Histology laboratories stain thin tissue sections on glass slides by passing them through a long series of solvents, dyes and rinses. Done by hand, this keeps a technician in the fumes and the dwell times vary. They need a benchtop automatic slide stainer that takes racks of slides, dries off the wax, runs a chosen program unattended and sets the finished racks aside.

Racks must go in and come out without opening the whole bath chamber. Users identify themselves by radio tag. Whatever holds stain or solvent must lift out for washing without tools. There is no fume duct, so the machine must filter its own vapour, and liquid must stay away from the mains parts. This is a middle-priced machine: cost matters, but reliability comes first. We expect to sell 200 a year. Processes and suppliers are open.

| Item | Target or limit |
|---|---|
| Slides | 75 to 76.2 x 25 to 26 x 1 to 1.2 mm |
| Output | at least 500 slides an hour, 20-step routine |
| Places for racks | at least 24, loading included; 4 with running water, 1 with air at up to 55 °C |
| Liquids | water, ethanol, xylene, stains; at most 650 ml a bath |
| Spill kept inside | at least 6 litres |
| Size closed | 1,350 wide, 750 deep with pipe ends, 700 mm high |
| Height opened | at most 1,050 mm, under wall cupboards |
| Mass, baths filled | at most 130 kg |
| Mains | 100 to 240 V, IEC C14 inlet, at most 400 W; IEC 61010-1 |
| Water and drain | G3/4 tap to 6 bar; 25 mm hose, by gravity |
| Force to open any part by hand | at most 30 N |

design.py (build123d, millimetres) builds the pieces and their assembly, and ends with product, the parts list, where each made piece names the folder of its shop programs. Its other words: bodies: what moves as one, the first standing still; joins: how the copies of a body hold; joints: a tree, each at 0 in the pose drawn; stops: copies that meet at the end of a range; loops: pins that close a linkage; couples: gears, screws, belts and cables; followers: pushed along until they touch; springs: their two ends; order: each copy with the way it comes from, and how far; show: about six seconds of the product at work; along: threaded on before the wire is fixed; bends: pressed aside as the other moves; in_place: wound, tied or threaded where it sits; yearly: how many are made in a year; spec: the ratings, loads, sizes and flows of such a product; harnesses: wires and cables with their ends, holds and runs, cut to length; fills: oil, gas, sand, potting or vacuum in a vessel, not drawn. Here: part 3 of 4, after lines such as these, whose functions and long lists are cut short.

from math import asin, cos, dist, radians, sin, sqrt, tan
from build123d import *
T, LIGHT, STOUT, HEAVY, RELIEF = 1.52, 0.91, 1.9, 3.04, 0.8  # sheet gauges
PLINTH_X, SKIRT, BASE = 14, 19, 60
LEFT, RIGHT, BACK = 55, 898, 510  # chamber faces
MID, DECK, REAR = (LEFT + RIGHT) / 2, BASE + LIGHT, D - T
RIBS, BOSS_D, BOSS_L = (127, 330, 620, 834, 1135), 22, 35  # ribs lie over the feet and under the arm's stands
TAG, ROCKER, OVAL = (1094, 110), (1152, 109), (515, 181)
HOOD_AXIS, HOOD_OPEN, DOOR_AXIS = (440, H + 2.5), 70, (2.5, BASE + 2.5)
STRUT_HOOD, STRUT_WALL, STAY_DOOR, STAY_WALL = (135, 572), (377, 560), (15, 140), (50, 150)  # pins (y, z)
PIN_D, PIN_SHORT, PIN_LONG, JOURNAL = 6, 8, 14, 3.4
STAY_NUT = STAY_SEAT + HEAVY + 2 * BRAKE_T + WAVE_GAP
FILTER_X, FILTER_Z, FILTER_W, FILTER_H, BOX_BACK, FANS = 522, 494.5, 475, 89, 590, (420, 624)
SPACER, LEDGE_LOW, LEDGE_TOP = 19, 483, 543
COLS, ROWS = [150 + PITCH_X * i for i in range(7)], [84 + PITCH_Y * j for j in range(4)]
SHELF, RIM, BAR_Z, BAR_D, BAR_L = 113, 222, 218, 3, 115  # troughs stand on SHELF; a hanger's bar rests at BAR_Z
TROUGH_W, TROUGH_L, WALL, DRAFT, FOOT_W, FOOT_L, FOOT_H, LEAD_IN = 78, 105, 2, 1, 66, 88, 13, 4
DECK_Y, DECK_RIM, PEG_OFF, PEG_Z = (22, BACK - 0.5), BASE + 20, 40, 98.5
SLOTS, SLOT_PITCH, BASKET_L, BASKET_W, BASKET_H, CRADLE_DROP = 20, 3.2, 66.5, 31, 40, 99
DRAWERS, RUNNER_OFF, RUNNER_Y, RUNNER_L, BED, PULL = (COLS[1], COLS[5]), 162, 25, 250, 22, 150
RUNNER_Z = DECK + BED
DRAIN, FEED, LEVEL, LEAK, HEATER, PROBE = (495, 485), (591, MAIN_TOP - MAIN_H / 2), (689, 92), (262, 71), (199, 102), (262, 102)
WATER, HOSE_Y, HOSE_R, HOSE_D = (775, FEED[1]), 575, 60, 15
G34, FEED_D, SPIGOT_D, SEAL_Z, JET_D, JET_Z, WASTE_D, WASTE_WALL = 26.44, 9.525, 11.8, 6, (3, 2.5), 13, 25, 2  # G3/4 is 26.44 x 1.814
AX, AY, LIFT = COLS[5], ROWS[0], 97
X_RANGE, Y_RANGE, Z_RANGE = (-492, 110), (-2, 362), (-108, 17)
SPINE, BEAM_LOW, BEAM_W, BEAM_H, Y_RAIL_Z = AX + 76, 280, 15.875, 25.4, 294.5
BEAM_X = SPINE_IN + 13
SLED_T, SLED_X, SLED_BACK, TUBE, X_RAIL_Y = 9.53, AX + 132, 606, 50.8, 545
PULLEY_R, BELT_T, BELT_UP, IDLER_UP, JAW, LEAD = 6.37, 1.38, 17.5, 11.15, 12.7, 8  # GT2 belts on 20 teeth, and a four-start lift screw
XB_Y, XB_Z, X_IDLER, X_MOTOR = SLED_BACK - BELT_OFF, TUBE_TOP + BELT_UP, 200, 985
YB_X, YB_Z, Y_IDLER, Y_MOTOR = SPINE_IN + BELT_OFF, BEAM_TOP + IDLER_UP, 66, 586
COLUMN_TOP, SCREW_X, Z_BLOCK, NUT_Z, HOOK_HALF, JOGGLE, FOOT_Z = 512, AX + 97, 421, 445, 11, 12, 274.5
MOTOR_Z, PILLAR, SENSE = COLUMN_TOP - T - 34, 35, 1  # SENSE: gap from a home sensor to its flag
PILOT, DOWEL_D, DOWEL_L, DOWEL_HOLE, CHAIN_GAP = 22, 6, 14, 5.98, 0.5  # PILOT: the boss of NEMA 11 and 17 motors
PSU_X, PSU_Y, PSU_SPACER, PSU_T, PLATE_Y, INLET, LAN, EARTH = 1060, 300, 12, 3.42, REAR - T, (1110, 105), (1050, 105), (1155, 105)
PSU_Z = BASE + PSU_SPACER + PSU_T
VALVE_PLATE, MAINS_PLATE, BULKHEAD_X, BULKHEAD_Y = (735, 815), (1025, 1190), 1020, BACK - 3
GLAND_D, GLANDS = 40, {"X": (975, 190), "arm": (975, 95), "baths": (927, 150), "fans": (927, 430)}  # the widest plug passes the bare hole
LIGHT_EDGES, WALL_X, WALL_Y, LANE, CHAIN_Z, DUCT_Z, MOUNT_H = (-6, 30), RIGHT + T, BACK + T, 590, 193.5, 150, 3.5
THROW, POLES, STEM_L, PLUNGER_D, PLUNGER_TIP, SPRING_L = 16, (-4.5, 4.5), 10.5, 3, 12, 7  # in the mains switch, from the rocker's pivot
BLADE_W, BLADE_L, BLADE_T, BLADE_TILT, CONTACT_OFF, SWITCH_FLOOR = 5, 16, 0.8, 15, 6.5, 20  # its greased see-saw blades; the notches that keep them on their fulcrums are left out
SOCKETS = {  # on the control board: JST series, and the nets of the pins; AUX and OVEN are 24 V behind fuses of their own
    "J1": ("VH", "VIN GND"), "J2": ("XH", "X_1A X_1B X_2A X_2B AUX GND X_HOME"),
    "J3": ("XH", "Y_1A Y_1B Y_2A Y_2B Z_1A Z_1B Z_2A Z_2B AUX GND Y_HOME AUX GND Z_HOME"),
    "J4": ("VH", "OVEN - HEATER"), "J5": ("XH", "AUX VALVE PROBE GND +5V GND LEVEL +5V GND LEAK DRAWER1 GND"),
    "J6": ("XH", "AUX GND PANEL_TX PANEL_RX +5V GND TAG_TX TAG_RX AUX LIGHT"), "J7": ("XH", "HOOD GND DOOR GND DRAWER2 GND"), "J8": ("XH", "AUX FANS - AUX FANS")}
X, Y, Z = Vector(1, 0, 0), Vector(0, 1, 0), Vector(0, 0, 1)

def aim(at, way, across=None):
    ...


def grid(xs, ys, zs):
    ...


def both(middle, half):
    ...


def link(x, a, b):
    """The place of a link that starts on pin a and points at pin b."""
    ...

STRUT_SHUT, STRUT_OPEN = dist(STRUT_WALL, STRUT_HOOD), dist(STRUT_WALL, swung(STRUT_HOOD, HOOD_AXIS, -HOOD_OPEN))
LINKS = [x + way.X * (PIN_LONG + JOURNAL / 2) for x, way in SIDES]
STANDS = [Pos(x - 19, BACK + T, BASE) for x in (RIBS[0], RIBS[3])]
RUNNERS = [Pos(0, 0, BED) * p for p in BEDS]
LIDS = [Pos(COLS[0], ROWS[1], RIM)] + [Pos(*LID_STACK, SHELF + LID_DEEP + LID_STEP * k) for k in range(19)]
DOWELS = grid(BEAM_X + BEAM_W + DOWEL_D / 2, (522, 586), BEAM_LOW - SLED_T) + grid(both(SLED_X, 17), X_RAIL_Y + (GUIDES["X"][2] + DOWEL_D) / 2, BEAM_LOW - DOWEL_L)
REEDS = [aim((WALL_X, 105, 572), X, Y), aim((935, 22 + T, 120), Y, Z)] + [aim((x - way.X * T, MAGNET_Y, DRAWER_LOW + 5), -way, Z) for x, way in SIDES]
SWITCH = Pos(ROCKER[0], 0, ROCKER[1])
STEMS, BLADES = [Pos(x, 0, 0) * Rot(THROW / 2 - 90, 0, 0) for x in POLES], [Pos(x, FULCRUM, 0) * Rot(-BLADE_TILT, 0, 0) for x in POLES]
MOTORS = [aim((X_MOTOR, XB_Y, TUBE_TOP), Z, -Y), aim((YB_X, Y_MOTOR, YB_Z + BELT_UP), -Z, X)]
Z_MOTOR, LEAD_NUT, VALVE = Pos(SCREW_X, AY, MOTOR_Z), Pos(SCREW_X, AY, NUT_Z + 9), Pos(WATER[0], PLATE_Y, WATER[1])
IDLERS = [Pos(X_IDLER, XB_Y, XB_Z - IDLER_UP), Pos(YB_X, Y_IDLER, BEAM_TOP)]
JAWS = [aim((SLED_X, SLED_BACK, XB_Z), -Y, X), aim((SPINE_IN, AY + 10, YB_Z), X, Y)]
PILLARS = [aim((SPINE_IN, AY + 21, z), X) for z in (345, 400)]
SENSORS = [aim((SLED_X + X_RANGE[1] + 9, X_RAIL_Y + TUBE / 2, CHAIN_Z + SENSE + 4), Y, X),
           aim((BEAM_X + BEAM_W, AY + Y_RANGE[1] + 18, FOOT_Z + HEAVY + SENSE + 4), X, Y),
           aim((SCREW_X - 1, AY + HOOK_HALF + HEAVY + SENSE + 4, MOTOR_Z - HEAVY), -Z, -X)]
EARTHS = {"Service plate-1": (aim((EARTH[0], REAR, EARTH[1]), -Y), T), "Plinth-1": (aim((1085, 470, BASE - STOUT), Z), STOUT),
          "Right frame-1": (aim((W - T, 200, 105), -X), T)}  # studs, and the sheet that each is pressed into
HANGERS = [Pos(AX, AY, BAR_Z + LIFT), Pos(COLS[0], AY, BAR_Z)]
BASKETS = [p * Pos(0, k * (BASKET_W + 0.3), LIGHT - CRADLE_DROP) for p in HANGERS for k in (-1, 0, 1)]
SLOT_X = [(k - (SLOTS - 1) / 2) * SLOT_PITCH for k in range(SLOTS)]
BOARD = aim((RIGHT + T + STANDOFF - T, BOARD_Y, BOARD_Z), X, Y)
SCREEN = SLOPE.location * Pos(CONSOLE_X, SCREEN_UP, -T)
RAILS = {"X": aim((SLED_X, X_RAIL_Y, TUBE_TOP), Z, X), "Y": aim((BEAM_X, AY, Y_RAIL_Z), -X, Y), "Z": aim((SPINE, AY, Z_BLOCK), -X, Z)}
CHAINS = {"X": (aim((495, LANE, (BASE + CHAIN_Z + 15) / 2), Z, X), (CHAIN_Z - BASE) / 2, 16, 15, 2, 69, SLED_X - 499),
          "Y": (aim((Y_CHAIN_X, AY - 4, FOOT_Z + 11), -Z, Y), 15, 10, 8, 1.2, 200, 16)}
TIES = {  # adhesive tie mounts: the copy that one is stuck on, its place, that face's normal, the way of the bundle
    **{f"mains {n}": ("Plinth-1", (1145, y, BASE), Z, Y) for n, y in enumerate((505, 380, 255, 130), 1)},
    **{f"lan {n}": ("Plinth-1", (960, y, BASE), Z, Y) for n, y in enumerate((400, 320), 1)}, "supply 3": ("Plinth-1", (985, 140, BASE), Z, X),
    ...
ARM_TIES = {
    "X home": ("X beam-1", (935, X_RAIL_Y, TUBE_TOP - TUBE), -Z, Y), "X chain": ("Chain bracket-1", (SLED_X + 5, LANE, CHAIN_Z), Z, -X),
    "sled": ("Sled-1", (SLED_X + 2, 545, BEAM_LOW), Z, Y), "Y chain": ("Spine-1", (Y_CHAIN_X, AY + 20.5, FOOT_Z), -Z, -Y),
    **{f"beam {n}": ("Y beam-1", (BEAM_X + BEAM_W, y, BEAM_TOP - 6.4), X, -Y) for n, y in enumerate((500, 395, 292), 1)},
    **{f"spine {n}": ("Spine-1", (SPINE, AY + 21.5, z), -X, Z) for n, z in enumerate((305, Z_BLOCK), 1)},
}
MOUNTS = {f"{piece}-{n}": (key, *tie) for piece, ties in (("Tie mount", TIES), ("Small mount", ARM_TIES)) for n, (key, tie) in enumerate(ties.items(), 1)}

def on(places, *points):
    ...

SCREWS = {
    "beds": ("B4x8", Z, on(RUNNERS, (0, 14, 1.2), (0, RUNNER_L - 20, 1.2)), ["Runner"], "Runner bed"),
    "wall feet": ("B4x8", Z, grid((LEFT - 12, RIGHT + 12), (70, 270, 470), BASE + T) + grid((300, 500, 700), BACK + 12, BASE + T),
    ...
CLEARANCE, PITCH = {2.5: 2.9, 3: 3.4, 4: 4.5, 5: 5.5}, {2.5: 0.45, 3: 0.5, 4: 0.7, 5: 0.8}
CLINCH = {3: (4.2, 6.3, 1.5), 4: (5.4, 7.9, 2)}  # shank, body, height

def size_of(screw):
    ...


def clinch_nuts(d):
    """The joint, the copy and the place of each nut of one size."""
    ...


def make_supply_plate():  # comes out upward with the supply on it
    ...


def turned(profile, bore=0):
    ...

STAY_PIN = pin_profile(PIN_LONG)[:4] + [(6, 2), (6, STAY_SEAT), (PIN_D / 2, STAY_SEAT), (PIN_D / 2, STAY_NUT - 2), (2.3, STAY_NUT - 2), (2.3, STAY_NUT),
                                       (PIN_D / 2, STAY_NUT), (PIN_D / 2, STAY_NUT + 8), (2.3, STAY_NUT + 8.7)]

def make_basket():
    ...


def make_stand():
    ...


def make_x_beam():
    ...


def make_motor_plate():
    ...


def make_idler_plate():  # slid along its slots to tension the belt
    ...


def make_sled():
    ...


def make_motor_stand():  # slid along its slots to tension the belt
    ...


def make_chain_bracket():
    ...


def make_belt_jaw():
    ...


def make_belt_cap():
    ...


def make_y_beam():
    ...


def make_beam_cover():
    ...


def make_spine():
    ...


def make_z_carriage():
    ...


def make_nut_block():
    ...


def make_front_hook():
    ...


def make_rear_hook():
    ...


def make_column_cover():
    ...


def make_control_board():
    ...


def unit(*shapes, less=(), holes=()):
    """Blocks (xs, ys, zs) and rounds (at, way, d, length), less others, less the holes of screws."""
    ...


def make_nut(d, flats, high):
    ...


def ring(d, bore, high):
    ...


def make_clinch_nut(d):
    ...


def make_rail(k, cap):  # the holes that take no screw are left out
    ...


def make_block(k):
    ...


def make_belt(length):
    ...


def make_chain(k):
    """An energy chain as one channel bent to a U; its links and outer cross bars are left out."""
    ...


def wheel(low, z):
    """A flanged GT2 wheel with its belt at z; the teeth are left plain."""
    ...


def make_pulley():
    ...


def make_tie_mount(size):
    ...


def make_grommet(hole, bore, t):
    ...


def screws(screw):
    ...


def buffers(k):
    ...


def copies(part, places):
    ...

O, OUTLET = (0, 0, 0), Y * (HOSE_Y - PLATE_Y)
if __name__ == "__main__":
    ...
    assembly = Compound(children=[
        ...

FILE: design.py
        *copies(make_basket(), BASKETS),  # Basket
        *copies(unit(((-0.5, 0.5), (-12.5, 12.5), (0, 75))), [BASKETS[0] * Pos(x, 0, WALL) for x in SLOT_X] + [BASKETS[3] * Pos(SLOT_X[0], 0, WALL)]),  # Slide
        *copies(make_stand(), STANDS),  # Stand
        Location() * make_x_beam(),  # X beam-1
        RAILS["X"] * make_rail("X", 7.5),  # X rail-1
        RAILS["X"] * make_block("X"),  # X block-1
        RAILS["Y"] * make_rail("Y", 6),  # Y rail-1
        RAILS["Y"] * make_block("Y"),  # Y block-1
        RAILS["Z"] * make_rail("Z", 6),  # Z rail-1
        RAILS["Z"] * make_block("Z"),  # Z block-1
        *buffers("X"),  # X buffer
        *(buffers("Y") + buffers("Z")),  # Buffer
        Location() * make_motor_plate(),  # Motor plate-1
        Location() * make_idler_plate(),  # Idler plate-1
        *copies(unit(((-21, 21), (-21, 21), (-40, 0)), (O, Z, PILOT, 2), ((21, 27), (-7, 7), (-39, -32)), less=[((0, 0, -30), Z, 5.1, 32)], holes=("Motor", MOTORS[0])), MOTORS),  # Motor
        *copies(unit(((0, 0, -30), Z, 5, 52), less=[((2, 3), (-3, 3), (5, 22))]), MOTORS),  # Motor shaft
        *copies(make_pulley(), MOTORS),  # Pulley
        *copies(unit(((0, 0, -4), Z, 3, 4)), [p * aim((6, 0, 10), X) for p in MOTORS]),  # Set screw
        *copies(turned([(4.5, 0), (4.5, IDLER_UP - 4.35), (3, IDLER_UP - 4.35), (3, IDLER_UP + 4.35)], 4.2), IDLERS),  # Idler hub
        *copies(turned(wheel(IDLER_UP - 4.25, IDLER_UP), 6.06), IDLERS),  # Idler
        Pos((X_IDLER + X_MOTOR) / 2, XB_Y, XB_Z) * make_belt(X_MOTOR - X_IDLER),  # X belt-1
        Pos(YB_X, (Y_IDLER + Y_MOTOR) / 2, YB_Z) * Rot(0, 0, 90) * make_belt(Y_MOTOR - Y_IDLER),  # Y belt-1
        CHAINS["X"][0] * make_chain("X"),  # X chain-1
        CHAINS["Y"][0] * make_chain("Y"),  # Y chain-1
        *copies(make_belt_jaw(), JAWS),  # Belt jaw
        *copies(make_belt_cap(), JAWS),  # Belt cap
        *copies(unit(((-10, 10), (-4, 4), (0, 8)), holes=("Home sensor", SENSORS[0])), SENSORS),  # Home sensor
        Location() * make_sled(),  # Sled-1
        *copies(unit((O, Z, DOWEL_D, DOWEL_L)), [Pos(at) for at in DOWELS]),  # Dowel
        Location() * make_motor_stand(),  # Motor stand-1
        Location() * make_chain_bracket(),  # Chain bracket-1
        Location() * make_y_beam(),  # Y beam-1
        Location() * make_beam_cover(),  # Beam cover-1
        *copies(ring(7, 3.2, SPACER), [aim(s - way * T, -way) for _, way, spots, passes, _ in SCREWS.values() if "Spacer" in passes for s in spots]),  # Spacer
        Location() * make_spine(),  # Spine-1
        Z_MOTOR * unit(((-14, 14), (-14, 14), (0, 32)), (O, -Z, PILOT, 2), ((-20, -14), (-8, 8), (18, 25)), less=[((0, 0, -2), Z, 6.1, 27)], holes=("Z motor", Z_MOTOR)),  # Z motor-1
        Z_MOTOR * unit(((0, 0, 25), -Z, 6, 171)),  # Lead screw-1
        Location() * make_z_carriage(),  # Z carriage-1
        Location() * make_nut_block(),  # Nut block-1
        LEAD_NUT * unit((O, -Z, 20, 3), (O, -Z, 8, 15), less=[(O, -Z, 6, 15)], holes=("Lead nut", LEAD_NUT)),  # Lead nut-1
        HANGERS[0] * make_front_hook(),  # Front hook-1
        HANGERS[0] * make_rear_hook(),  # Rear hook-1
        *copies(make_nut(3, 5.5, PILLAR) + unit(((0, 0, -4), Z, 3, PILLAR - 4)), PILLARS),  # Pillar
        Location() * make_column_cover(),  # Column cover-1
        BOARD * make_control_board(),  # Control board-1
        Location() * unit((both(PSU_X, 57.5), both(PSU_Y, 107.5), (PSU_Z, PSU_Z + 30)), holes=("Supply",)),  # Supply-1
        Location() * make_supply_plate(),  # Supply plate-1
        *copies(ring(8, 4.2, PSU_SPACER), [Pos(s.X, s.Y, BASE) for s in SCREWS["supply plate"][2]]),  # Supply spacer
        Location() * unit((both(INLET[0], 13.5), (REAR - 25, REAR), both(INLET[1], 15.5)), (both(INLET[0], 25), (REAR, REAR + 3), both(INLET[1], 17)), less=[(both(INLET[0], 12), (REAR - 14, REAR + 3), both(INLET[1] + 5, 8))], holes=("Inlet",)),  # Inlet-1
        Location() * unit((both(LAN[0], 18), (PLATE_Y - 30, PLATE_Y), both(LAN[1], 10)), less=[(both(LAN[0], 6), (PLATE_Y - 13, PLATE_Y), both(LAN[1], 5))], holes=("LAN socket",)),  # LAN socket-1
        *copies(unit((O, Z, 4, 12)), [stud for stud, _ in EARTHS.values()]),  # Earth stud
        *copies(ring(8, 4.3, 0.5), [stud * Pos(0, 0, t) for stud, t in EARTHS.values()]),  # Toothed washer
        *copies(make_nut(4, 7, 3.2), [stud * Pos(0, 0, t + lift) for stud, t in EARTHS.values() for lift in (0.5, 5.3)]),  # Earth nut
        *copies(make_clinch_nut(3), [place for *_, place in clinch_nuts(3)]),  # Clinch nut M3
        *copies(make_clinch_nut(4), [place for *_, place in clinch_nuts(4)]),  # Clinch nut M4
        *copies(unit(((-14, 14), (-4, 4), (0, 6))), REEDS),  # Reed switch
        *copies(make_tie_mount(19), [aim(*t[1:]) for t in TIES.values()]),  # Tie mount
        *copies(make_tie_mount(12.5), [aim(*t[1:]) for t in ARM_TIES.values()]),  # Small mount
        *copies(make_grommet(20, 15, HEAVY), [p * aim((0, 30, DUCT_Z - BASE), X) for p in STANDS]),  # Grommet
        *screws("B3x4"),  # Screw B3x4
        *screws("B3x6"),  # Screw B3x6
        *screws("B3x10"),  # Screw B3x10
        *screws("B3x12"),  # Screw B3x12
        *screws("B3x16"),  # Screw B3x16
        *screws("B3x20"),  # Screw B3x20
        *screws("B3x25"),  # Screw B3x25
        *screws("B3x30"),  # Screw B3x30
        *screws("B4x6"),  # Screw B4x6
        *screws("B4x8"),  # Screw B4x8
        *screws("B4x12"),  # Screw B4x12
        *screws("B4x20"),  # Screw B4x20
        *screws("B4x25"),  # Screw B4x25
        *screws("C2.5x6"),  # Screw C2.5x6
        *screws("C3x6"),  # Screw C3x6
        *screws("C3x10"),  # Screw C3x10
        *screws("C4x8"),  # Screw C4x8
        *screws("C4x14"),  # Screw C4x14
        *screws("C4x16"),  # Screw C4x16
        *screws("C5x20"),  # Screw C5x20
        *screws("C5x25"),  # Screw C5x25
        *screws("K4x8"),  # Screw K4x8
    ])


def each(piece, *numbers):
    """Names of copies: each("Hook", 1, 2), or all to a count: each("Hook", range(2))."""
    return [f"{piece}-{n}" for v in numbers for n in ([k + 1 for k in v] if isinstance(v, range) else [v])]


def screws_of(*joints):
    names, counts = [], {}
    for joint, (screw, _, spots, *_) in SCREWS.items():
        first, counts[screw] = counts.get(screw, 0), counts.get(screw, 0) + len(spots)
        names += each("Screw " + screw, range(first, counts[screw])) * (joint in joints)
    return names


def put(names, way, travel=100):
    """A step of assembly: straight from one way, or along a list of moves that leads out from its place."""
    return {"put": [names] if isinstance(names, str) else names, **({"path": way} if isinstance(way, list) else {"from": way, "travel": travel})}


def fasten(*joints, spare=2):
    return [put(screws_of(j), SCREWS[j][1], size_of(SCREWS[j][0])[1] + spare) for j in joints]


def mounts(*hosts):
    return [mount for mount, (_, host, *_) in MOUNTS.items() if host in hosts]


NUTS = {f"Clinch nut M{d}-{n}": (joint, copy) for d in CLINCH for n, (joint, copy, _) in enumerate(clinch_nuts(d), 1)}


def nuts(copy, joint=None):
    return [nut for nut, (j, c) in NUTS.items() if c == copy and joint in (None, j)]


def clinched(copy):
    """The steps that lay a piece down and press its nuts in."""
    return [put(copy, Z), *[put(nuts(copy, j), -SCREWS[j][1], 10) for j in SCREWS if nuts(copy, j)]]


def earth(n):
    way = list(EARTHS.values())[n - 1][0].z_axis.direction
    return [put(f"Earth stud-{n}", -way), *[put(c, way, 30) for c in (f"Toothed washer-{n}", *each("Earth nut", 2 * n - 1, 2 * n))]]


def group(name, way, travel, *steps):
    return [{"group": name, "steps": list(steps)}, put("@" + name, way, travel)]


def joined(names, to, how):
    return [[n, t, how] for n in ([names] if isinstance(names, str) else names) for t in ([to] if isinstance(to, str) else to)]


def paired(names, others, how):
    return [[a, b, how] for a, b in zip(names, others)]


def hanger(n):
    return [f"Cradle-{n}", *each("Hanger strap", 2 * n - 1, 2 * n), f"Hanger bar-{n}", f"Hanger rod-{n}", *each("Basket", range(3 * n - 3, 3 * n))]


def hanger_steps(n, slides):
    sideways, (first, *others) = [Z * 15, X * 90], hanger(n)[5:]
    return [put(f"Cradle-{n}", Z), put(f"Hanger strap-{2 * n - 1}", -Y), put(f"Hanger strap-{2 * n}", Y), put(f"Hanger bar-{n}", Y, 120), put(f"Hanger rod-{n}", Z),
            *group(f"basket {n}", sideways, 0, put(first, Z), put(slides, Z)), *[put(b, sideways) for b in others]]


def slide(name, on, moves, at, axis, span, **more):
    return {"name": name, "type": "slide", "on": on, "moves": moves, "at": at, "axis": axis, "range": span, **more}


def hinge(name, on, moves, at, axis, span=None, **more):
    return {"name": name, "type": "hinge", "on": on, "moves": moves, "at": at, "axis": axis, **({"range": span} if span else {}), **more}


def act(name, joint, grip, at, by, *curve):
    return {"act": name, "joint": joint, "from": curve[0][0], "to": curve[-1][0], "grip": grip, "at": at, "hold": "Plinth-1", "by": by, "curve": curve, "source": "worked"}


STEEL, INOX, WHITE = "steel DC01", "stainless steel 304", "#ececec paint"
MADE = {
    (STEEL, "#2c2c2c paint"): ["Plinth", "Plinth rib", "Pane bead"],
    ("mild steel S235", "#2c2c2c paint"): ["Foot boss"],
    (STEEL, WHITE): ["Left frame", "Right frame", "Side panel", "Cheek", "Console", "Top cover", "Hood frame", "Hood rib", "Door", "Door lug"],
    (STEEL, "#55585a paint"): ["Rear cover"],
    (STEEL, "#a4a6a8 paint"): ["Grip strip", "Groove end"],
    (STEEL, "zinc steel"): ["Stay"],
    (INOX, "stainless steel"): ["Deck", "Left wall", "Right wall", "Back wall", "Ledge", "Hatch", "Filter box", "Oven", "Oven bar", "Service plate",
                                "Short pin", "Long pin", "Carrier", "Drawer", "Basin", "Basin end", "Manifold", "Spigot", "Feed pipe", "Drain",
                                "Cradle", "Hanger strap", "Hanger bar", "Hanger rod", "Stand", "Motor plate", "Motor stand", "Chain bracket", "Belt cap", "Beam cover",
                                "Spine", "Front hook", "Rear hook", "Column cover", "Deck end", "Runner bed", "Magnet arm", "Bulkhead", "Door pocket", "Valve plate",
                                "Oven floor", "Oven baffle", "Wax tray", "Stay pin", "Box flange"],
    ("stainless steel 430", "stainless steel"): ["Filter cover"],
    ("aluminium 5052-H32", "aluminium"): ["Hood rail", "Supply plate"],
    ("aluminium 6061-T6", "aluminium"): ["X beam", "Y beam", "Idler plate", "Sled", "Belt jaw", "Z carriage", "Nut block", "Magnet post"],
    ("ABS", "#262626 plastic"): ["Bezel"], ("ABS", "#7c7c7c plastic"): ["Oval"], ("ABS", "#cfcfcf plastic"): ["Tag target"],
    ("acrylic", "clear smoke grey"): ["Pane"], ("acrylic", "#19e0f0 plastic"): ["Diffuser"],
    ("PBT-GF30", "#e6e6e0 plastic"): ["Trough"],  # stands in xylene for days
    ("PP", "#4a4d50 plastic"): ["Rinse trough"], ("acetal (POM)", "white plastic"): ["Basket", "Lid"],  # an empty basket must sink
    ("PVC", "grey plastic"): ["Drain pipe"], ("foam", "black rubber"): ["Filter gasket"], ("foam", "aluminium"): ["Oven jacket"],
    ("FR4", "green"): ["Control board", "Light board"],
}
STOCK = {"Foot nut": "ISO4032 M10", "Screen nut": "ISO4032 M3", "Earth nut": "ISO4032 M4", "Probe nut": "CLINCH M4", "Sensor nut": "ISO4035 M8", "Set screw": "ISO4026 M3x4",
         "Clip": "DIN6799 5", "Standoff": "STANDOFF M3x8", "Screen stud": "STUD M3x10", "Earth stud": "STUD M4x12", "O-ring": "ORING 9.5x1.5",
         "Magnet": "MAGNET 10x10", "Hood magnet": "MAGNET 10x2", "Cover magnet": "MAGNET 10x2", "Hood buffer": "FOOT 10x3", "Clinch nut M3": "CLINCH M3", "Clinch nut M4": "CLINCH M4",
         "Pane stud": "STUD M3x12", "Pane nut": "ISO10511 M3", "Friction washer": "NYLON M6", "Stay nut": "ISO7040 M6", "Dowel": "ISO2338 6x14",
         **{"Screw " + s: ("ISO7380 M" if s[0] == "B" else "ISO4762 M") + s[1:] for s, *_ in SCREWS.values() if s[0] != "K"}}
CHAMBER_SCREWS = ["Screw " + s for s, _, spots, *_ in SCREWS.values() if any(LEFT < p.X < RIGHT and p.Y <= BACK for p in spots)]
BLACK, BRIGHT = "black plastic", "stainless steel"
UNITS = {  # pieces: what is ordered, finish, grams of each
    ("Foot",): ("stainless levelling foot M10 x 36, pad 36", BRIGHT, 65),
    ("Filter",): ("activated carbon filter cartridge 469 x 88 x 45, flanged, with two pull tabs", BLACK, 700),
    ("Screw K4x8",): ("stainless knurled thumb screw DIN 653 M4 x 8", BRIGHT, 6),
    ("Fan",): ("brushless fan 80 x 25, 24 V 6 W, 110 Pa", BLACK, 80),
    ("Heater",): ("PTC fan heater 24 V 150 W, 8 m3/h, with thermostat and thermal fuse", BLACK, 180),
    ("Probe",): ("NTC temperature probe 10k, M4", BRIGHT, 3),
    ("Touch panel",): ("12 inch touchscreen display with computer, 24 V 12 W", "#3c78e6 plastic", 1400),
    ("Tag reader",): ("RFID reader module 13.56 MHz, 5 V 0.3 W", BLACK, 12),
    ("Switch", "Rocker", "Plunger", "Plunger spring", "Contact blade"): ("sealed two-pole rocker switch 250 V 10 A, IP65, 5 N", BLACK, 9, 5.6, 0.1, 0.1, 0.5),
    ("Strut tube", "Strut rod"): ("gas strut 90 N, 15/6, eye ends", "black paint", 90, 35),
    ("Hinge", "Hinge leaf"): ("stainless flush hinge 60 mm", "blackened steel", 12, 7),
    ("Catch", "Catch magnet"): ("magnetic catch 3 N, with neodymium magnet N38 4 x 2", BLACK, 14.4, 0.2),
    ("Wave washer",): ("stainless wave spring washer 6.4 x 12, 50 N at 0.6 high", BRIGHT, 0.1),
    ("Runner", "Runner slide"): ("stainless ball-bearing drawer runner 250 mm, self-closing and damped over the last 35 mm", BRIGHT, 110),
    ("Door buffer",): ("self-adhesive rubber buffer 15 x 23", "black rubber", 5),  # the door shuts only on drawers that are home
    ("Drain elbow",): ("PVC elbow, socket 25 mm, with G3/4 union nut and washer", "grey plastic", 30),
    ("Feed hose",): ("braided EPDM water hose 9 x 15, 227 mm", "black rubber", 28),
    ("Hose clip",): ("stainless ear clamp 15.7 x 7", BRIGHT, 2),
    ("Hose tail",): ("hose tail 13 mm with G3/4 union nut and washer", "white plastic", 12),

    ("Level sensor",): ("optical level sensor M8 with gasket, 5 V", BLACK, 8),
    ("Valve",): ("solenoid inlet valve G3/4, 24 V 5 W, normally closed, with strainer, check valve, 1 bar regulator, 4 l/min flow limiter and 10 mm hose outlet", "white plastic", 130),
    ("Slide",): ("microscope slide 75 x 25 x 1", "clear", 4.7),
    ("X rail", "X block"): ("stainless linear ball guide HGH15, 685 mm, drilled for end stops", BRIGHT, 950, 200),
    ("Y rail", "Y block"): ("stainless linear ball guide MGN12H, 427 mm, drilled for end stops", BRIGHT, 280, 54),
    ("Z rail", "Z block"): ("stainless linear ball guide MGN9C, 172 mm, drilled for end stops", BRIGHT, 65, 16),
    ("Buffer",): ("polyurethane buffer ring 8 x 3.2 x 3", BLACK, 0.2),
    ("X buffer",): ("polyurethane buffer ring 12 x 5.2 x 4", BLACK, 0.5),
    ("Pillar",): ("stainless hexagon standoff M3 x 35, male and female", BRIGHT, 7),
    ("Supply spacer",): ("aluminium spacer 8 x 4.2 x 12", "aluminium", 1.5),
    ("Motor", "Motor shaft"): ("stepper motor NEMA 17, 1.2 A, 0.4 N m", "black paint", 270, 8),
    ("Z motor", "Lead screw"): ("stepper motor NEMA 11, 0.7 A, 0.06 N m, with JST PH socket and lead screw Tr6 x 8 P2", "steel", 110, 35),
    ("Lead nut",): ("preloaded acetal flanged nut for lead screw Tr6 x 8 P2, drag 10 N mm", "white plastic", 2),
    ("Pulley",): ("timing pulley GT2 20 teeth, bore 5", "aluminium", 6),
    ("Idler hub", "Idler"): ("ball-bearing idler GT2 20 teeth with spacer, bore 4", "aluminium", 4),
    ("X belt",): ("timing belt GT2 x 6, 1610 mm", "black rubber", 14),
    ("Y belt",): ("timing belt GT2 x 6, 1080 mm", "black rubber", 9),
    ("X chain",): ("snap-open energy chain 12 x 11 inside, R 67, with end brackets", BLACK, 60),
    ("Y chain",): ("snap-open energy chain 7 x 5 inside, R 15, with end brackets", BLACK, 10),
    ("Home sensor",): ("inductive proximity sensor 20 x 8 x 8, 24 V, NPN, range 2.5 mm", BLACK, 4),
    ("Spacer",): ("aluminium spacer 7 x 3.2 x 19", "aluminium", 1.5),
    ("Supply",): ("enclosed power supply 100-240 V to 24 V 320 W", "aluminium", 800),
    ("Inlet",): ("mains inlet IEC C14 with fuse T 4 A, 250 V", BLACK, 20),
    ("LAN socket",): ("RJ45 panel coupler", BLACK, 12),
    ("Reed switch",): ("reed switch 10 to 15 AT, self-adhesive case", BLACK, 3),  # it shuts at 1.5 mT, and a drawer's magnet gives 2.8
    ("Tie mount",): ("adhesive cable tie mount 19 x 19", "white plastic", 0.7),
    ("Small mount",): ("adhesive cable tie mount 12.5 x 12.5", "white plastic", 0.4),
    ("Toothed washer",): ("stainless toothed lock washer DIN 6798 A4.3", BRIGHT, 0.1),
    ("Grommet",): ("rubber grommet 15 x 20 x 3", "black rubber", 2),
    ("Slit grommet",): ("slit rubber membrane grommet 8 x 40 x 1.5", "black rubber", 7),
}


def thread(male, d, pitch, start, end):
    return {"threads": [{"male": male, "d": d, "pitch": pitch, "from": start, "to": end}]}


pieces = {n: {"folder": n.lower().replace(" ", "_"), "material": m, "finish": f} for (m, f), names in MADE.items() for n in names}
pieces |= {n: {"bought": b} for n, b in STOCK.items()}
pieces |= {n: {"bought": b, "finish": f, "grams": g} for names, (b, f, *grams) in UNITS.items() for n, g in zip(names, grams * 2)}
for name, more in {
    "Slide": {"prop": True, "material": "glass"}, "Buffer": {"material": "rubber PU"}, "X buffer": {"material": "rubber PU"}, "O-ring": {"material": "rubber EPDM"},
    "Plunger spring": {"material": "spring steel", "finish": "steel"},  # wire 0.4, 9 long when free, 2.5 N/mm
    "Plunger": {"material": "PA6 V0"}, "Contact blade": {"material": "brass C260", "finish": "brass"},
    "Catch magnet": {"finish": "chrome"}, "Wave washer": {"material": "stainless spring steel 301"},
    "Grommet": {"material": "rubber EPDM"}, "X belt": {"material": "rubber CR"}, "Y belt": {"material": "rubber CR"},
    "Slit grommet": {"material": "rubber NBR"}, "Door buffer": {"material": "rubber NBR"}, "Feed hose": {"material": "rubber EPDM", "tube": HOSE_D},
    **dict.fromkeys(("Clinch nut M3", "Clinch nut M4", "Probe nut", "Standoff", "Earth stud"), {"material": "stainless steel 17-4PH"}),  # hardened, to clinch in 304
    **dict.fromkeys(("Sensor nut", "Clip", *CHAMBER_SCREWS), {"material": INOX, "finish": BRIGHT}),  # A2, against splashes and acid vapour
    "Screw K4x8": thread(True, 4, 0.7, O, (0, 0, -8)), "Stay pin": thread(True, PIN_D, 1, Z * STAY_NUT, Z * STAY_PIN[-1][1]),
    "Foot": thread(True, 10, 1.5, (0, 0, 12), (0, 0, 48)), "Foot boss": thread(False, 10, 1.5, O, (0, 0, BOSS_L)),
    "Valve": thread(True, G34, 1.814, (0, 4, 0), (0, 19, 0)), "Hose tail": thread(False, G34, 1.814, (0, 8, 0), (0, 19, 0)),
    "Probe": thread(True, 4, 0.7, O, (0, 0, -8)), "Level sensor": thread(True, 8, 1.25, O, (0, 0, -10)),
    "Drain": thread(True, G34, 1.814, (0, 0, -11), (0, 0, -22)), "Drain elbow": thread(False, G34, 1.814, (0, 0, 24), (0, 0, 13.5)),
    "Pillar": thread(True, 3, 0.5, O, (0, 0, -4)), "Pulley": thread(False, 3, 0.5, (8, 0, 10), (2.5, 0, 10)),
    "Lead screw": thread(True, 6, LEAD / 4, (0, 0, -3), (0, 0, -146)),
    "Lead nut": thread(False, 6, LEAD / 4, O, (0, 0, -15)),
}.items():
    pieces[name] |= more
for name, place, plate, joint, count in (  # the tapped holes of bought units
        ("Motor", MOTORS[0], HEAVY, "X motor", 4), ("Z motor", Z_MOTOR, HEAVY, "Z motor", 4), ("Pillar", PILLARS[0], T, "column cover", 1),
        ("X block", RAILS["X"], SLED_T, "sled", 4), ("Y block", RAILS["Y"], HEAVY, "spine", 4), ("Z block", RAILS["Z"], 7.5, "Z carriage", 4),
        ("Runner slide", RUNNERS[0], T, "drawer 1", 2), ("Valve", VALVE, T, "valve", 2), ("Supply", Pos(), PSU_T, "supply", 4), ("LAN socket", Pos(), T, "lan", 2)):
    screw, way, spots = SCREWS[joint][:3]
    d, length = size_of(screw)
    for s in spots[:count]:
        ends = on([place.inverse()], s - way * plate, s - way * (length + 2.5 * PITCH[d]))
        pieces[name].setdefault("threads", []).extend(thread(False, d, PITCH[d], *ends)["threads"])

TURN = 180 / (3.1416 * PULLEY_R)  # degrees of a pulley to a millimetre of belt
RAISED = {"Z motor": (Z_RANGE[1] - 1) * 360 / LEAD}
DIPPED, OPEN = {"Z motor": -LIFT * 360 / LEAD}, {"hood": HOOD_OPEN}


def over(column, row):
    return {"X motor": (COLS[column] - AX) * TURN, "Y motor": (ROWS[row] - AY) * TURN}


# ---- Wiring

COLOURS = {"OVEN": "red", "VIN": "red", "AUX": "red", "+5V": "orange", "GND": "black", "1A": "green", "1B": "grey", "2A": "brown", "2B": "blue", "TX": "yellow"}


def end(copy, by, at, out, row, **more):
    return {"on": copy, "by": by, "at": at, "out": out, "row": row, **more}


def local_end(copy, by, place, at, out, row):
    """An end whose point and ways are given in the unit's own frame."""
    turn = Rot(*place.orientation)
    return end(copy, by, on([place], at)[0], *on([turn], out, row))


def reed_end(n):
    return local_end(f"Reed switch-{n}", "lead", REEDS[n - 1], (14, 0, 3), X, Y)


def wires(socket, gauge, *loads):
    """The socket's used pins in turn, to each load: (end, its pins, amps)."""
    used = [(n, net) for n, net in enumerate(SOCKETS[socket][1].split(), 1) if net != "-"]
    pins = [(f"{name}.{pin}", amps) for name, numbers, amps in loads for pin in numbers]
    return [[net, f"{socket}.{n}", to, f"{gauge} {COLOURS.get(net) or COLOURS.get(net[-2:], 'white')}", amps] for (n, net), (to, amps) in zip(used, pins)]


def through(gland):
    return grid(GLANDS[gland][0], both(BULKHEAD_Y, 10), GLANDS[gland][1])


def harness(name, after, thick, ends, runs, forks=(), **more):
    """thick: the bundle's diameter. Runs name sockets of the control board, ends, tie mounts and loose forks."""
    runs = [run if isinstance(run, dict) else {"via": run, "cover": "ties"} if "wires" in more else {"via": run} for run in runs]
    named = [v for run in runs for v in run["via"] if isinstance(v, str)]
    holds = {k: {"tie": mount, "at": Vector(at) + normal * (MOUNT_H + thick / 2), "along": way} for mount, (k, _, at, normal, way) in MOUNTS.items() if k in named}
    return {"name": name, "after": after, "ends": {k: {"board": "Control board-1", "ref": k} for k in named if k in SOCKETS} | ends, "holds": holds | dict(forks), "runs": runs, **more}


ARM_READY, BAY_READY, FRONT_READY = list(MOUNTS)[-1], screws_of("supply plate")[-1], screws_of("console foot")[-1]
TERMINALS, COILS, TWO, THREE, FOUR = (PSU_Y - 107.5, PSU_Z + 15), (1, 3, 4, 6), (1, 2), (1, 2, 3), (1, 2, 3, 4)
EARTHED = ("inlet.2", "stud 1.1", "stud 2.1", "stud 3.1", "supply.3")
# the arm's sensors have short leads and inline plugs: sensor, the copy beside the plug, its place, and the way to the loom
PIGTAILS = {"Y home": (2, "Y beam-1", (BEAM_X + BEAM_W + 4, 502, BEAM_LOW + 6), Y), "Z home": (3, "Spine-1", (SPINE - 5, AY + 24, 440), -Z)}
HARNESSES = [
    harness("Mains", FRONT_READY, 5, {
        "inlet": end("Inlet-1", "spade 4.8", (INLET[0], REAR - 25, INLET[1]), -Y, X, pitch=9),
        "switch": end("Switch-1", "spade 4.8", (ROCKER[0], 22, ROCKER[1]), Y, Z, pitch=9),
        "supply": end("Supply-1", "ferrule", (PSU_X + 30, *TERMINALS), -Y, X, pitch=9.5),
        **{f"stud {n}": end(f"Earth stud-{n}", "ring M4", on([stud], (0, 0, t + 3.7))[0], out, stud.z_axis.direction)
           for n, ((stud, t), out) in enumerate(zip(EARTHS.values(), (-Z, X, Y)), 1)}},
        [["inlet", 100, "mains 1", 128, "mains 2", 128, "mains 3", 128, "mains 4", 115, "switch"], ["mains 4", 100, "supply"],
         ["stud 1", 140, "mains 1"], ["stud 2", 85, "mains 1"], ["stud 3", 95, "mains 3"]],
        wires=[[net, a, b, "0.75 mm2 " + colour, 2.5] for net, a, b, colour in (
            ("L", "inlet.1", "switch.1", "brown"), ("N", "inlet.3", "switch.3", "blue"), ("L1", "switch.2", "supply.1", "brown"),
            ("N1", "switch.4", "supply.2", "blue"), *[("PE", a, b, "green-yellow") for a, b in zip(EARTHED, EARTHED[1:])])]),
    harness("Supply", BAY_READY, 4.8, {"supply": end("Supply-1", "ferrule", (PSU_X - 30, *TERMINALS), -Y, X, pitch=9.5)},
            [["J1", 95, "supply 1", 146, "supply 2", 127, "supply 3", 85, "supply"]], wires=wires("J1", "AWG16", ("supply", TWO, 9))),
    harness("X axis", ARM_READY, 3, {
        "motor": local_end("Motor-1", "JST PH 6", MOTORS[0], (27, 0, -35.5), X, Y), "home": local_end("Home sensor-1", "lead", SENSORS[0], (10, 0, 4), X, Y)},
        [["J2", 90, "X", 175, through("X")[0], "fork", 50, "motor"], ["fork", 55, "X home", 65, "home"]], {"fork": {"at": through("X")[1], "along": Y}},
        wires=wires("J2", "AWG26", ("motor", COILS, 1), ("home", THREE, 0.02))),
    harness("Arm", ARM_READY, 4.4, {
        "Y motor": local_end("Motor-2", "JST PH 6", MOTORS[1], (27, 0, -35.5), X, Y), "Z motor": local_end("Z motor-1", "JST PH 6", Z_MOTOR, (-20, 0, 21.5), -X, Y),
        **{k: end(host, "PicoBlade 3", at, way, X, mates=f"{k}.plug") for k, (_, host, at, way) in PIGTAILS.items()}},
        [["J3", 90, "arm 1", 128, "arm 2", 395, (960, 465, 140), *through("arm"), (945, 575, 75), "floor 1", 143, "floor 2", 143, "floor 3"], {"via": ["floor 3", 575, "X chain"], "chain": True},
         ["X chain", 188, (SLED_X + 25, LANE, 222), (SLED_X + 40, 602, 245), (SLED_X + 40, 602, 280), (SLED_X + 28, 570, 292), "sled", 58, "beam 1", 106, "beam 2", 104, "beam 3"], ["sled", 120, "Y motor"], ["sled", 52, "Y home"],
         {"via": ["beam 3", 284, "Y chain"], "chain": True}, ["Y chain", 90, (SPINE + 20, AY + 34, 268), (SPINE - 4, AY + 24, 272), "spine 1", 117, "spine 2", 95, (SPINE - 8, AY + 23, MOTOR_Z), "Z motor"],
         ["spine 2", 18, "Z home"]],
        wires=wires("J3", "AWG26 flex", ("Y motor", COILS, 1), ("Z motor", COILS, 0.7), ("Y home", THREE, 0.02), ("Z home", THREE, 0.02))),
    *[harness(k, ARM_READY, 2, {"sensor": local_end(f"Home sensor-{n}", "lead", SENSORS[n - 1], (10, 0, 4), X, Y), "plug": end(host, "PicoBlade 3", at, -way, X, mates=f"Arm.{k}")},
              [["sensor", *lead, "plug"]], wires=[[net, f"sensor.{pin}", f"plug.{pin}", "AWG26 " + COLOURS.get(net, "white"), 0.02] for pin, net in enumerate(("AUX", "GND", k[0] + "_HOME"), 1)])
      for (k, (n, host, at, way)), lead in zip(PIGTAILS.items(), ([27], [36, (SPINE + 1.5, AY + 24, 455)]))],
    harness("Baths", BAY_READY, 6, {
        "valve": local_end("Valve-1", "spade 6.3", VALVE, (-15, -33, 32), -X, Y), "level": end("Level sensor-1", "lead", (LEVEL[0], BACK + 11, LEVEL[1]), Y, X),
        "probe": end("Probe-1", "lead", (PROBE[0], WALL_Y + 6, PROBE[1]), Y, X), "heater": end("Heater-1", "lead", (HEATER[0] + 30, BACK + 45, HEATER[1]), X, Z),
        "leak": end("Level sensor-2", "lead", (LEAK[0], DECK_Y[1] + 14, LEAK[1]), Y, X), "drawer": reed_end(3)},
        [["J4", 100, "wet 1", 115, "wet 2", 85, "wet 3", 275, *through("baths"), (WALL_X, WALL_Y + 30, DUCT_Z), (816, WALL_Y + 30, DUCT_Z), "back 1", 143, "back 2", 143, "back 3", 143, "back 4", 125, "heater"],
         ["J5", 95, "wet 1"], ["back 1", 95, "valve"], ["back 1", 100, "level"], ["back 4", 95, "probe"], ["back 4", 125, "leak"],
         ["back 4", 143, "back 5", 210, *grid((125, 95), WALL_Y + 30, DUCT_Z), (LEFT - 5, BACK + 15, DUCT_Z), "left 1", 148, "left 2", 148, "left 3", 105, "drawer"]],
        wires=wires("J4", "AWG18", ("heater", TWO, 6.3)) + wires("J5", "AWG24", ("valve", TWO, 0.2), ("probe", TWO, 0.01), ("level", THREE, 0.02), ("leak", THREE, 0.02), ("drawer", TWO, 0.01))),
    harness("Fans", ARM_READY, 2.4, {f"fan {n}": end(f"Fan-{n}", "lead", (x + 25, BOX_BACK + 12, FILTER_Z - 40), -Z, X) for n, x in enumerate(FANS, 1)},
            [["J8", 110, "fans 1", 85, "fans 2", 185, *through("fans"), (WALL_X, BACK + 22, 428), "fans 3", 142, "fans 4", 142, "fans 5", 150, "fan 1"], ["fans 4", 115, "fan 2"]],
            wires=wires("J8", "AWG26", ("fan 1", TWO, 0.25), ("fan 2", TWO, 0.25))),
    harness("Console", FRONT_READY, 4.4, {
        "panel": local_end("Touch panel-1", "JST XH 4", SCREEN, (-90, -50, -30), -Z, X), "light": {"board": "Light board-1", "ref": "J1"},
        "tag": end("Tag reader-1", "JST PH 4", (TAG[0], 12, TAG[1]), Y, X),
        "hood reed": reed_end(1), "door reed": reed_end(2), "drawer": reed_end(4)},
        [["J6", 90, "front", 115, "panel"], ["J7", 95, "front", 145, "light"], ["front", 140, "hood", 105, "hood reed"], ["front", 160, "door", 150, "tag tie", 155, "tag"], ["door", 145, "door reed"], ["door", 135, "drawer"]],
        wires=wires("J6", "AWG26", ("panel", FOUR, 0.5), ("tag", FOUR, 0.06), ("light", TWO, 0.04)) + wires("J7", "AWG26", ("hood reed", TWO, 0.01), ("door reed", TWO, 0.01), ("drawer", TWO, 0.01))),
    harness("Network", FRONT_READY, 5, {
        "socket": end("LAN socket-1", "RJ45", (LAN[0], PLATE_Y - 30, LAN[1]), -Y, X), "panel": local_end("Touch panel-1", "RJ45", SCREEN, (-20, -50, -30), -Z, X)},
        [["socket", 220, (LAN[0] - 5, 495, 85), (985, 450, 68), "lan 1", 83, "lan 2", 455, "panel"]], cables=[{"kind": "Cat6", "d": 5, "from": "socket", "to": "panel"}]),
]

product = {
    "name": "Automatic slide stainer",
    "yearly": 200,
    "pieces": pieces,
    "bodies": {
        "cabinet": ["Plinth-1"],
        "hood": ["Hood frame-1", "Pane-1", "Hood rail-1", "Hood magnet-1", *each("Hood rib", 1, 2), *each("Short pin", 1, 2), *each("Clip", 1, 2),
                 *each("Hinge leaf", 3, 4), *screws_of("hood leaves", "pane"), *nuts("Hood frame-1"), *each("Pane bead", 1, 2), *each("Pane stud", range(5)), *each("Pane nut", range(10))],
        "door": ["Door-1", "Grip strip-1", "Oval-1", "Magnet-3", *each("Door lug", 1, 2), *each("Short pin", 3, 4), *each("Clip", 3, 4),
                 *each("Hinge leaf", 1, 2), *screws_of("door leaves"), *nuts("Door-1"), *each("Door buffer", 1, 2)],
        **{f"{part.lower()} {n}": [f"{part}-{n}"] for part in ("Strut rod", "Strut tube", "Stay", "Idler", "Plunger", "Contact blade") for n in (1, 2)},
        **{f"drawer {n}": [f"Drawer-{n}", *each("Runner slide", 2 * n - 1, 2 * n), *each("Trough", range(3 * n - 3, 3 * n)), *screws_of(f"drawer {n}"),
                           f"Magnet-{n}", *["Magnet arm-1"] * (n == 2)] for n in (1, 2)},
        **{f"pulley {n}": [f"Motor shaft-{n}", f"Pulley-{n}", f"Set screw-{n}"] for n in (1, 2)},
        "beam": ["X block-1", "Sled-1", "Motor stand-1", "Motor-2", "Chain bracket-1", "Belt jaw-1", "Belt cap-1", "Y beam-1", "Y rail-1", "Y belt-1", "Y chain-1",
                 "Idler hub-2", "Home sensor-2", "Beam cover-1", *each("Dowel", range(4)), *each("Buffer", 1, 2), *each("Spacer", 9, 10), *mounts("Chain bracket-1", "Sled-1", "Y beam-1"),
                 *screws_of("sled", "beam", "motor stand", "chain bracket", "X clamp", "Y motor", "Y rail", "Y buffers", "Y idler", "Y sensor", "beam cover",
                            "X chain moving", "Y chain fixed")],
        "column": ["Y block-1", "Spine-1", "Belt jaw-2", "Belt cap-2", "Z rail-1", "Z motor-1", "Home sensor-3", "Column cover-1", *each("Pillar", 1, 2), *each("Buffer", 3, 4), *mounts("Spine-1"),
                   *screws_of("spine", "Y clamp", "Z rail", "Z buffers", "Z motor", "Z sensor", "column cover", "Y chain moving")],
        "lead screw": ["Lead screw-1"],
        "hook": ["Z block-1", "Z carriage-1", "Nut block-1", "Lead nut-1", "Front hook-1", "Rear hook-1", *screws_of("Z carriage", "lead nut", "front finger", "rear finger", "front nut", "rear nut")],
        "carried hanger": [*hanger(1), *each("Slide", range(SLOTS))],
        "waiting hanger": hanger(2),
        "slide": [f"Slide-{SLOTS + 1}"], "trough": ["Trough-9"], "rinse trough": ["Rinse trough-1"], "filter cover": ["Filter cover-1"], "rocker": ["Rocker-1"],
        "lid": ["Lid-1"],
    },
    "joins": [
        *joined(each("Plinth rib", range(5)), "Plinth-1", "weld"), *paired(each("Foot boss", range(4)), each("Plinth rib", 1, 1, 5, 5), "weld"),  # spot and MIG welds
        ["Oven-1", "Back wall-1", "weld"], ["Filter box-1", "Box flange-1", "weld"], *joined(["Oven bar-1", "Oven floor-1"], "Oven-1", "weld"),  # TIG from here on
        *joined([*each("Deck end", 1, 2), *each("Runner bed", range(4)), *each("Basin end", 1, 2), "Drain-1"], "Deck-1", "weld"),
        *joined(["Bulkhead-1", "Door pocket-1"], "Right wall-1", "weld"), ["Oven baffle-1", "Wax tray-1", "weld"], ["Magnet arm-1", "Drawer-2", "weld"],
        *joined(each("Basin end", 1, 2), ["Basin-1", "Manifold-1"], "weld"), *joined(each("Spigot", range(5)), "Manifold-1", "weld"),
        *joined("Feed pipe-1", ["Manifold-1", "Basin-1"], "weld"), ["Drain-1", "Basin-1", "weld"],
        *paired(each("Long pin", 1, 2) + each("Stay pin", 1, 2), ["Left wall-1", "Right wall-1"] * 2, "weld"),
        *paired(each("Short pin", range(4)), each("Hood rib", 1, 2) + each("Door lug", 1, 2), "weld"),
        *joined(each("Hood rib", 1, 2), "Hood frame-1", "weld"), *joined(each("Door lug", 1, 2), "Door-1", "weld"),
        ["Cheek-1", "Left frame-1", "weld"], ["Console-1", "Right frame-1", "weld"],
        *[j for n in (1, 2) for j in joined(hanger(n)[1:3], [f"Cradle-{n}", *hanger(n)[3:5]], "weld") + joined(hanger(n)[5:], f"Cradle-{n}", "rests")],
        *joined(["Pane-1", "Hood rail-1"], "Hood frame-1", "glue"), ["Hood magnet-1", "Hood rib-2", "glue"],  # elastic bonding tape, whose thickness is left out
        *joined(["Grip strip-1", "Oval-1", "Magnet-3", *each("Door buffer", 1, 2)], "Door-1", "glue"), *joined([*each("Magnet post", 1, 2), "Filter gasket-1"], "Back wall-1", "glue"),
        *paired(each("Cover magnet", 1, 2), each("Magnet post", 1, 2), "glue"),  # posts and magnets with epoxy
        *paired(each("Magnet", 1, 2), ["Drawer-1", "Magnet arm-1"], "glue"), ["Oven jacket-1", "Oven-1", "glue"], ["Drain pipe-1", "Drain elbow-1", "glue"],
        *joined(["Bezel-1", "Diffuser-1", "Tag target-1", "Groove end-1"], "Console-1", "glue"), ["Tag reader-1", "Tag target-1", "glue"],  # 0.6 mm acrylic foam tape, on which the plastics can grow
        *paired(each("Hood buffer", 1, 2), each("Ledge", 1, 2), "glue"), *joined(each("Reed switch", 1, 2, 4), "Right wall-1", "glue"), ["Reed switch-3", "Left wall-1", "glue"],
        *joined(each("Pane stud", range(5)), "Hood frame-1", "press"), *joined(each("Dowel", range(4)), "Sled-1", "press"),
        *joined([*each("Hose clip", 1, 2), "Feed pipe-1", "Valve-1"], "Feed hose-1", "clamp"),
        *joined(each("Standoff", range(6)), "Right wall-1", "press"), *joined(each("Standoff", 7, 8, 9) + each("Screen stud", range(4)), "Console-1", "press"),
        *[[mount, host, "glue"] for mount, (_, host, *_) in MOUNTS.items()],
        *paired(each("Earth stud", range(3)), EARTHS, "press"), *[[nut, copy, "press"] for nut, (_, copy) in NUTS.items()],  # all pressed hardware is clinched
        ["Switch-1", "Console-1", "snap"], ["Wax tray-1", "Oven floor-1", "rests"],
        *paired(each("Lid", range(1, 20)), ["Carrier-2", *each("Lid", range(1, 19))], "rests"),
        *paired(each("Carrier", 1, 1, 2, 2) * 2, screws_of("left pegs", "right pegs"), "rests"),
        *[[f"Trough-{n}", f"Drawer-{(n + 2) // 3}" if n < 7 else f"Carrier-{n // 7}", "rests"] for n in range(1, 21) if n != 9],
        *joined(each("Rinse trough", range(1, 5)), "Manifold-1", "rests"),  # each is also pushed on its spigot's O-ring
        *joined(each("Slide", range(SLOTS)), "Basket-1", "rests"),
    ],
    "joints": [
        hinge("hood", "cabinet", "hood", (MID, *HOOD_AXIS), -X, [0, HOOD_OPEN]),
        hinge("door", "cabinet", "door", (MID, *DOOR_AXIS), X, [0, 90], holds_by=["Catch magnet-1", "Grip strip-1"]),
        *[j for n, x in enumerate(LINKS, 1) for j in (
            hinge(f"strut swing {n}", "cabinet", f"strut rod {n}", (x, *STRUT_WALL), X),
            slide(f"strut {n}", f"strut rod {n}", f"strut tube {n}", (x, *STRUT_WALL), link(x, STRUT_WALL, STRUT_HOOD).x_axis.direction, [0, STRUT_OPEN - STRUT_SHUT]),
            hinge(f"stay {n}", "door", f"stay {n}", (x, *STAY_DOOR), X))],
        *[slide(f"drawer {n}", "cabinet", f"drawer {n}", (x, AY, RUNNER_Z), -Y, [0, PULL], after={"door": 90, **RAISED}) for n, x in enumerate(DRAWERS, 1)],
        # it is the controller that raises the hook before the arm travels; lowered, the hook shifts only the 10 mm that take it under a bar
        slide("traverse", "cabinet", "beam", RAILS["X"].position, X, X_RANGE, after=RAISED, flexes="X chain-1"),
        slide("reach", "beam", "column", RAILS["Y"].position, Y, Y_RANGE, after=RAISED, flexes="Y chain-1"),
        slide("lift", "column", "hook", RAILS["Z"].position, Z, Z_RANGE),
        hinge("X motor", "cabinet", "pulley 1", MOTORS[0].position, -Z, [v * TURN for v in X_RANGE], after=RAISED), hinge("X idler", "cabinet", "idler 1", IDLERS[0].position, -Z),
        hinge("Y motor", "beam", "pulley 2", MOTORS[1].position, -Z, [v * TURN for v in Y_RANGE], after=RAISED), hinge("Y idler", "beam", "idler 2", IDLERS[1].position, -Z),
        hinge("Z motor", "column", "lead screw", (SCREW_X, AY, MOTOR_Z), -Z, [v * 360 / LEAD for v in Z_RANGE]),
        slide("set down", "hook", "carried hanger", HANGERS[0].position, Z, [0, -Z_RANGE[0] - LIFT + 1], loose=True),
        slide("hanger", "drawer 1", "waiting hanger", HANGERS[1].position, Z, [0, 110], comes_out=True, holds_by="hand", after={"door": 90, "drawer 1": PULL}),
        slide("slide", "waiting hanger", "slide", (COLS[0] + SLOT_X[0], AY - BASKET_W, RIM), Z, [0, 50], comes_out=True, holds_by="hand",
              after={"door": 90, "drawer 1": PULL, "hanger": 110}),
        slide("lid", "cabinet", "lid", LIDS[0].position, Z, [0, 30], comes_out=True, holds_by="hand", after=OPEN),
        slide("trough", "cabinet", "trough", (COLS[2], ROWS[1], SHELF), Z, [0, 115], comes_out=True, holds_by="hand", after=OPEN),
        slide("rinse trough", "cabinet", "rinse trough", (COLS[2], ROWS[3], SHELF), Z, [0, 130], comes_out=True, holds_by="hand", after=OPEN),  # up, then forward
        slide("filter cover", "cabinet", "filter cover", (FILTER_X, BACK, FILTER_Z), -Y, [0, 20], comes_out=True, after=OPEN, holds_by=["Cover magnet-1", "Filter cover-1"]),
        hinge("power", "cabinet", "rocker", SWITCH.position, -X, [0, THROW], holds_by=["Plunger-1", "Contact blade-1"]),
        *[slide(f"plunger {n}", "rocker", f"plunger {n}", *on([SWITCH * p], Z * STEM_L), -p.z_axis.direction, [0, 1]) for n, p in enumerate(STEMS, 1)],
        *[hinge(f"blade {n}", "cabinet", f"contact blade {n}", (SWITCH * p).position, X, [0, 2 * BLADE_TILT]) for n, p in enumerate(BLADES, 1)],
    ],
    "loops": [loop for n, x in enumerate(LINKS, 1) for loop in (
        {"between": [f"strut tube {n}", "hood"], "at": (x, *STRUT_HOOD), "axis": X},
        {"between": [f"stay {n}", "cabinet"], "type": "slot", "at": (x, *STAY_WALL), "axis": X, "along": link(x, STAY_DOOR, STAY_WALL).x_axis.direction})],
    "bends": [["O-ring-1", "Rinse trough-1"]],
    # the spring is the gas behind each rod
    "springs": [{"copy": f"Strut rod-{n}", "from": ["cabinet", (x, *STRUT_WALL)], "to": ["hood", (x, *STRUT_HOOD)]} for n, x in enumerate(LINKS, 1)]
    + [{"copy": f"Plunger spring-{n}", "from": ["rocker", *on([SWITCH * p], O)], "to": [f"plunger {n}", *on([SWITCH * p], Z * SPRING_L)]} for n, p in enumerate(STEMS, 1)],
    # the plunger's spring also tips the blade; switching off mirrors switching on
    "followers": [f for n in (1, 2) for f in ({"joint": f"plunger {n}", "between": [f"Plunger-{n}", f"Contact blade-{n}"], "toward": -1},
                                              {"joint": f"blade {n}", "between": [f"Contact blade-{n}", f"Plunger-{n}"], "toward": 1})],
    "couples": [  # each pulley draws its carriage by the toothed belt that jaw and cap clamp; the belts are drawn smooth and standing still
        {"follows": "traverse", "drive": "X motor", "ratio": 1 / TURN, "between": ["Belt cap-1", "Pulley-1"]},
        {"follows": "X idler", "drive": "X motor", "between": ["Idler-1", "Pulley-1"], "belt": "X belt-1"},
        {"follows": "reach", "drive": "Y motor", "ratio": 1 / TURN, "between": ["Belt cap-2", "Pulley-2"]},
        {"follows": "Y idler", "drive": "Y motor", "between": ["Idler-2", "Pulley-2"], "belt": "Y belt-1"},
        {"follows": "lift", "drive": "Z motor", "ratio": LEAD / 360, "starts": 4, "between": ["Lead nut-1", "Lead screw-1"]},
    ],
    "stops": [
        {"joint": "hood", "at": 0, "between": ["Hood rib-1", "Hood buffer-1"]}, {"joint": "hood", "at": HOOD_OPEN, "between": ["Strut rod-1", "Strut tube-1"]},
        {"joint": "door", "at": 0, "between": ["Grip strip-1", "Catch-1"]}, {"joint": "door", "at": 90, "between": ["Stay-1", "Stay pin-1"]},
        *[{"joint": "power", "at": at, "between": ["Rocker-1", "Switch-1"]} for at in (0, THROW)],
        *[{"joint": f"drawer {n}", "at": at, "between": [f"Runner slide-{2 * n}", f"Runner-{2 * n}"]} for n in (1, 2) for at in (0, PULL)],
        *[{"joint": joint, "at": at, "between": [f"{k} block-1", buffer]}
          for joint, k, span, pair in (("traverse", "X", X_RANGE, each("X buffer", 1, 2)), ("reach", "Y", Y_RANGE, each("Buffer", 1, 2)), ("lift", "Z", Z_RANGE, each("Buffer", 3, 4)))
          for at, buffer in zip(span, pair)],
    ],
    "order": [
        *clinched("Plinth-1"), put(each("Plinth rib", 2, 3, 5), -Z), *[s for n in (1, 4) for s in group(f"rib {n}", -Z, 100, *clinched(f"Plinth rib-{n}"))],
        put(each("Foot boss", range(4)), -Z), *earth(2),
        *[s for n in range(1, 5) for s in group(f"foot {n}", -Z, 50, put(f"Foot-{n}", Z), put(f"Foot nut-{n}", Z))],
        *group("well", Z, 100, put("Deck-1", Z), put("Deck end-1", -X), put("Deck end-2", X), *[s for n in range(1, 5) for s in group(f"bed {n}", Z, 100, *clinched(f"Runner bed-{n}"))],
               *group("basin", Z, 100, put("Manifold-1", Z), put(each("Spigot", range(5)), Z), put("Basin end-1", -X), put("Basin end-2", X), put("Basin-1", -Z),
                      put("Feed pipe-1", Y, 120), put("Drain-1", -Z)),
               put(each("O-ring", range(5)), Z), put(each("Level sensor", 1, 2), Y), put(each("Sensor nut", 1, 2), [-Y * 10, Z * 60])),
        *[put([f"Runner-{n}", f"Runner slide-{n}"], Z) for n in range(1, 5)], *fasten("beds"), put("Drain elbow-1", -Z), put("Drain pipe-1", Y, 160),
        *group("back", Y, 200, *clinched("Back wall-1"), put("Probe nut-1", -Y), *group("oven", -Y, 100, put("Oven-1", Z), put("Oven bar-1", Y), put("Oven floor-1", -Z)),
               *group("box", Y, 100, *clinched("Filter box-1"), *group("flange", -Y, 20, *clinched("Box flange-1"))), *fasten("filter box"),
               put([*each("Magnet post", 1, 2), "Filter gasket-1", "Oven jacket-1"], -Y, 130), put(each("Cover magnet", 1, 2), -Y, 130),
               put(each("Fan", 1, 2), Y), *fasten("fans"), put("Heater-1", Y), *fasten("heater"), put("Probe-1", Y)),
        *group("left", -X, 100, *clinched("Left wall-1"), put(["Long pin-1", "Stay pin-1"], X), put("Reed switch-3", -X), put("Hatch-1", X), put("Ledge-1", X), put(each("Spacer", 3, 4), -Y, 400), put(each("Spacer", 1, 2), -Y, 30), put(["Catch-1", "Catch magnet-1"], X),
               *fasten("hatch", "left ledge", "left catch"), put("Hood buffer-1", Z)),
        *group("right", X, 100, *clinched("Right wall-1"), put(["Long pin-2", "Stay pin-2"], -X), put(each("Standoff", range(6)), -X),
               put("Bulkhead-1", X), put("Door pocket-1", -Y), put("Ledge-2", -X), put(["Catch-2", "Catch magnet-2"], -X),
               put(each("Spacer", 5, 6), -Y, 400), put(each("Spacer", 7, 8), -Y, 30), *fasten("right ledge", "right catch"), put("Hood buffer-2", Z), put(each("Reed switch", 1, 4), X), put("Reed switch-2", Y), put("Control board-1", X), *fasten("board")),
        put(screws_of("wall feet")[:3], [Z * 10, -X * 60]), put(screws_of("wall feet")[3:6], [Z * 60, X * 60]), put(screws_of("wall feet")[6:], [Z * 10, Y * 60]),
        *fasten("left corner", "right corner", spare=60), *fasten("left pegs", "right pegs"), put(each("Carrier", 1, 2), Z, 20),
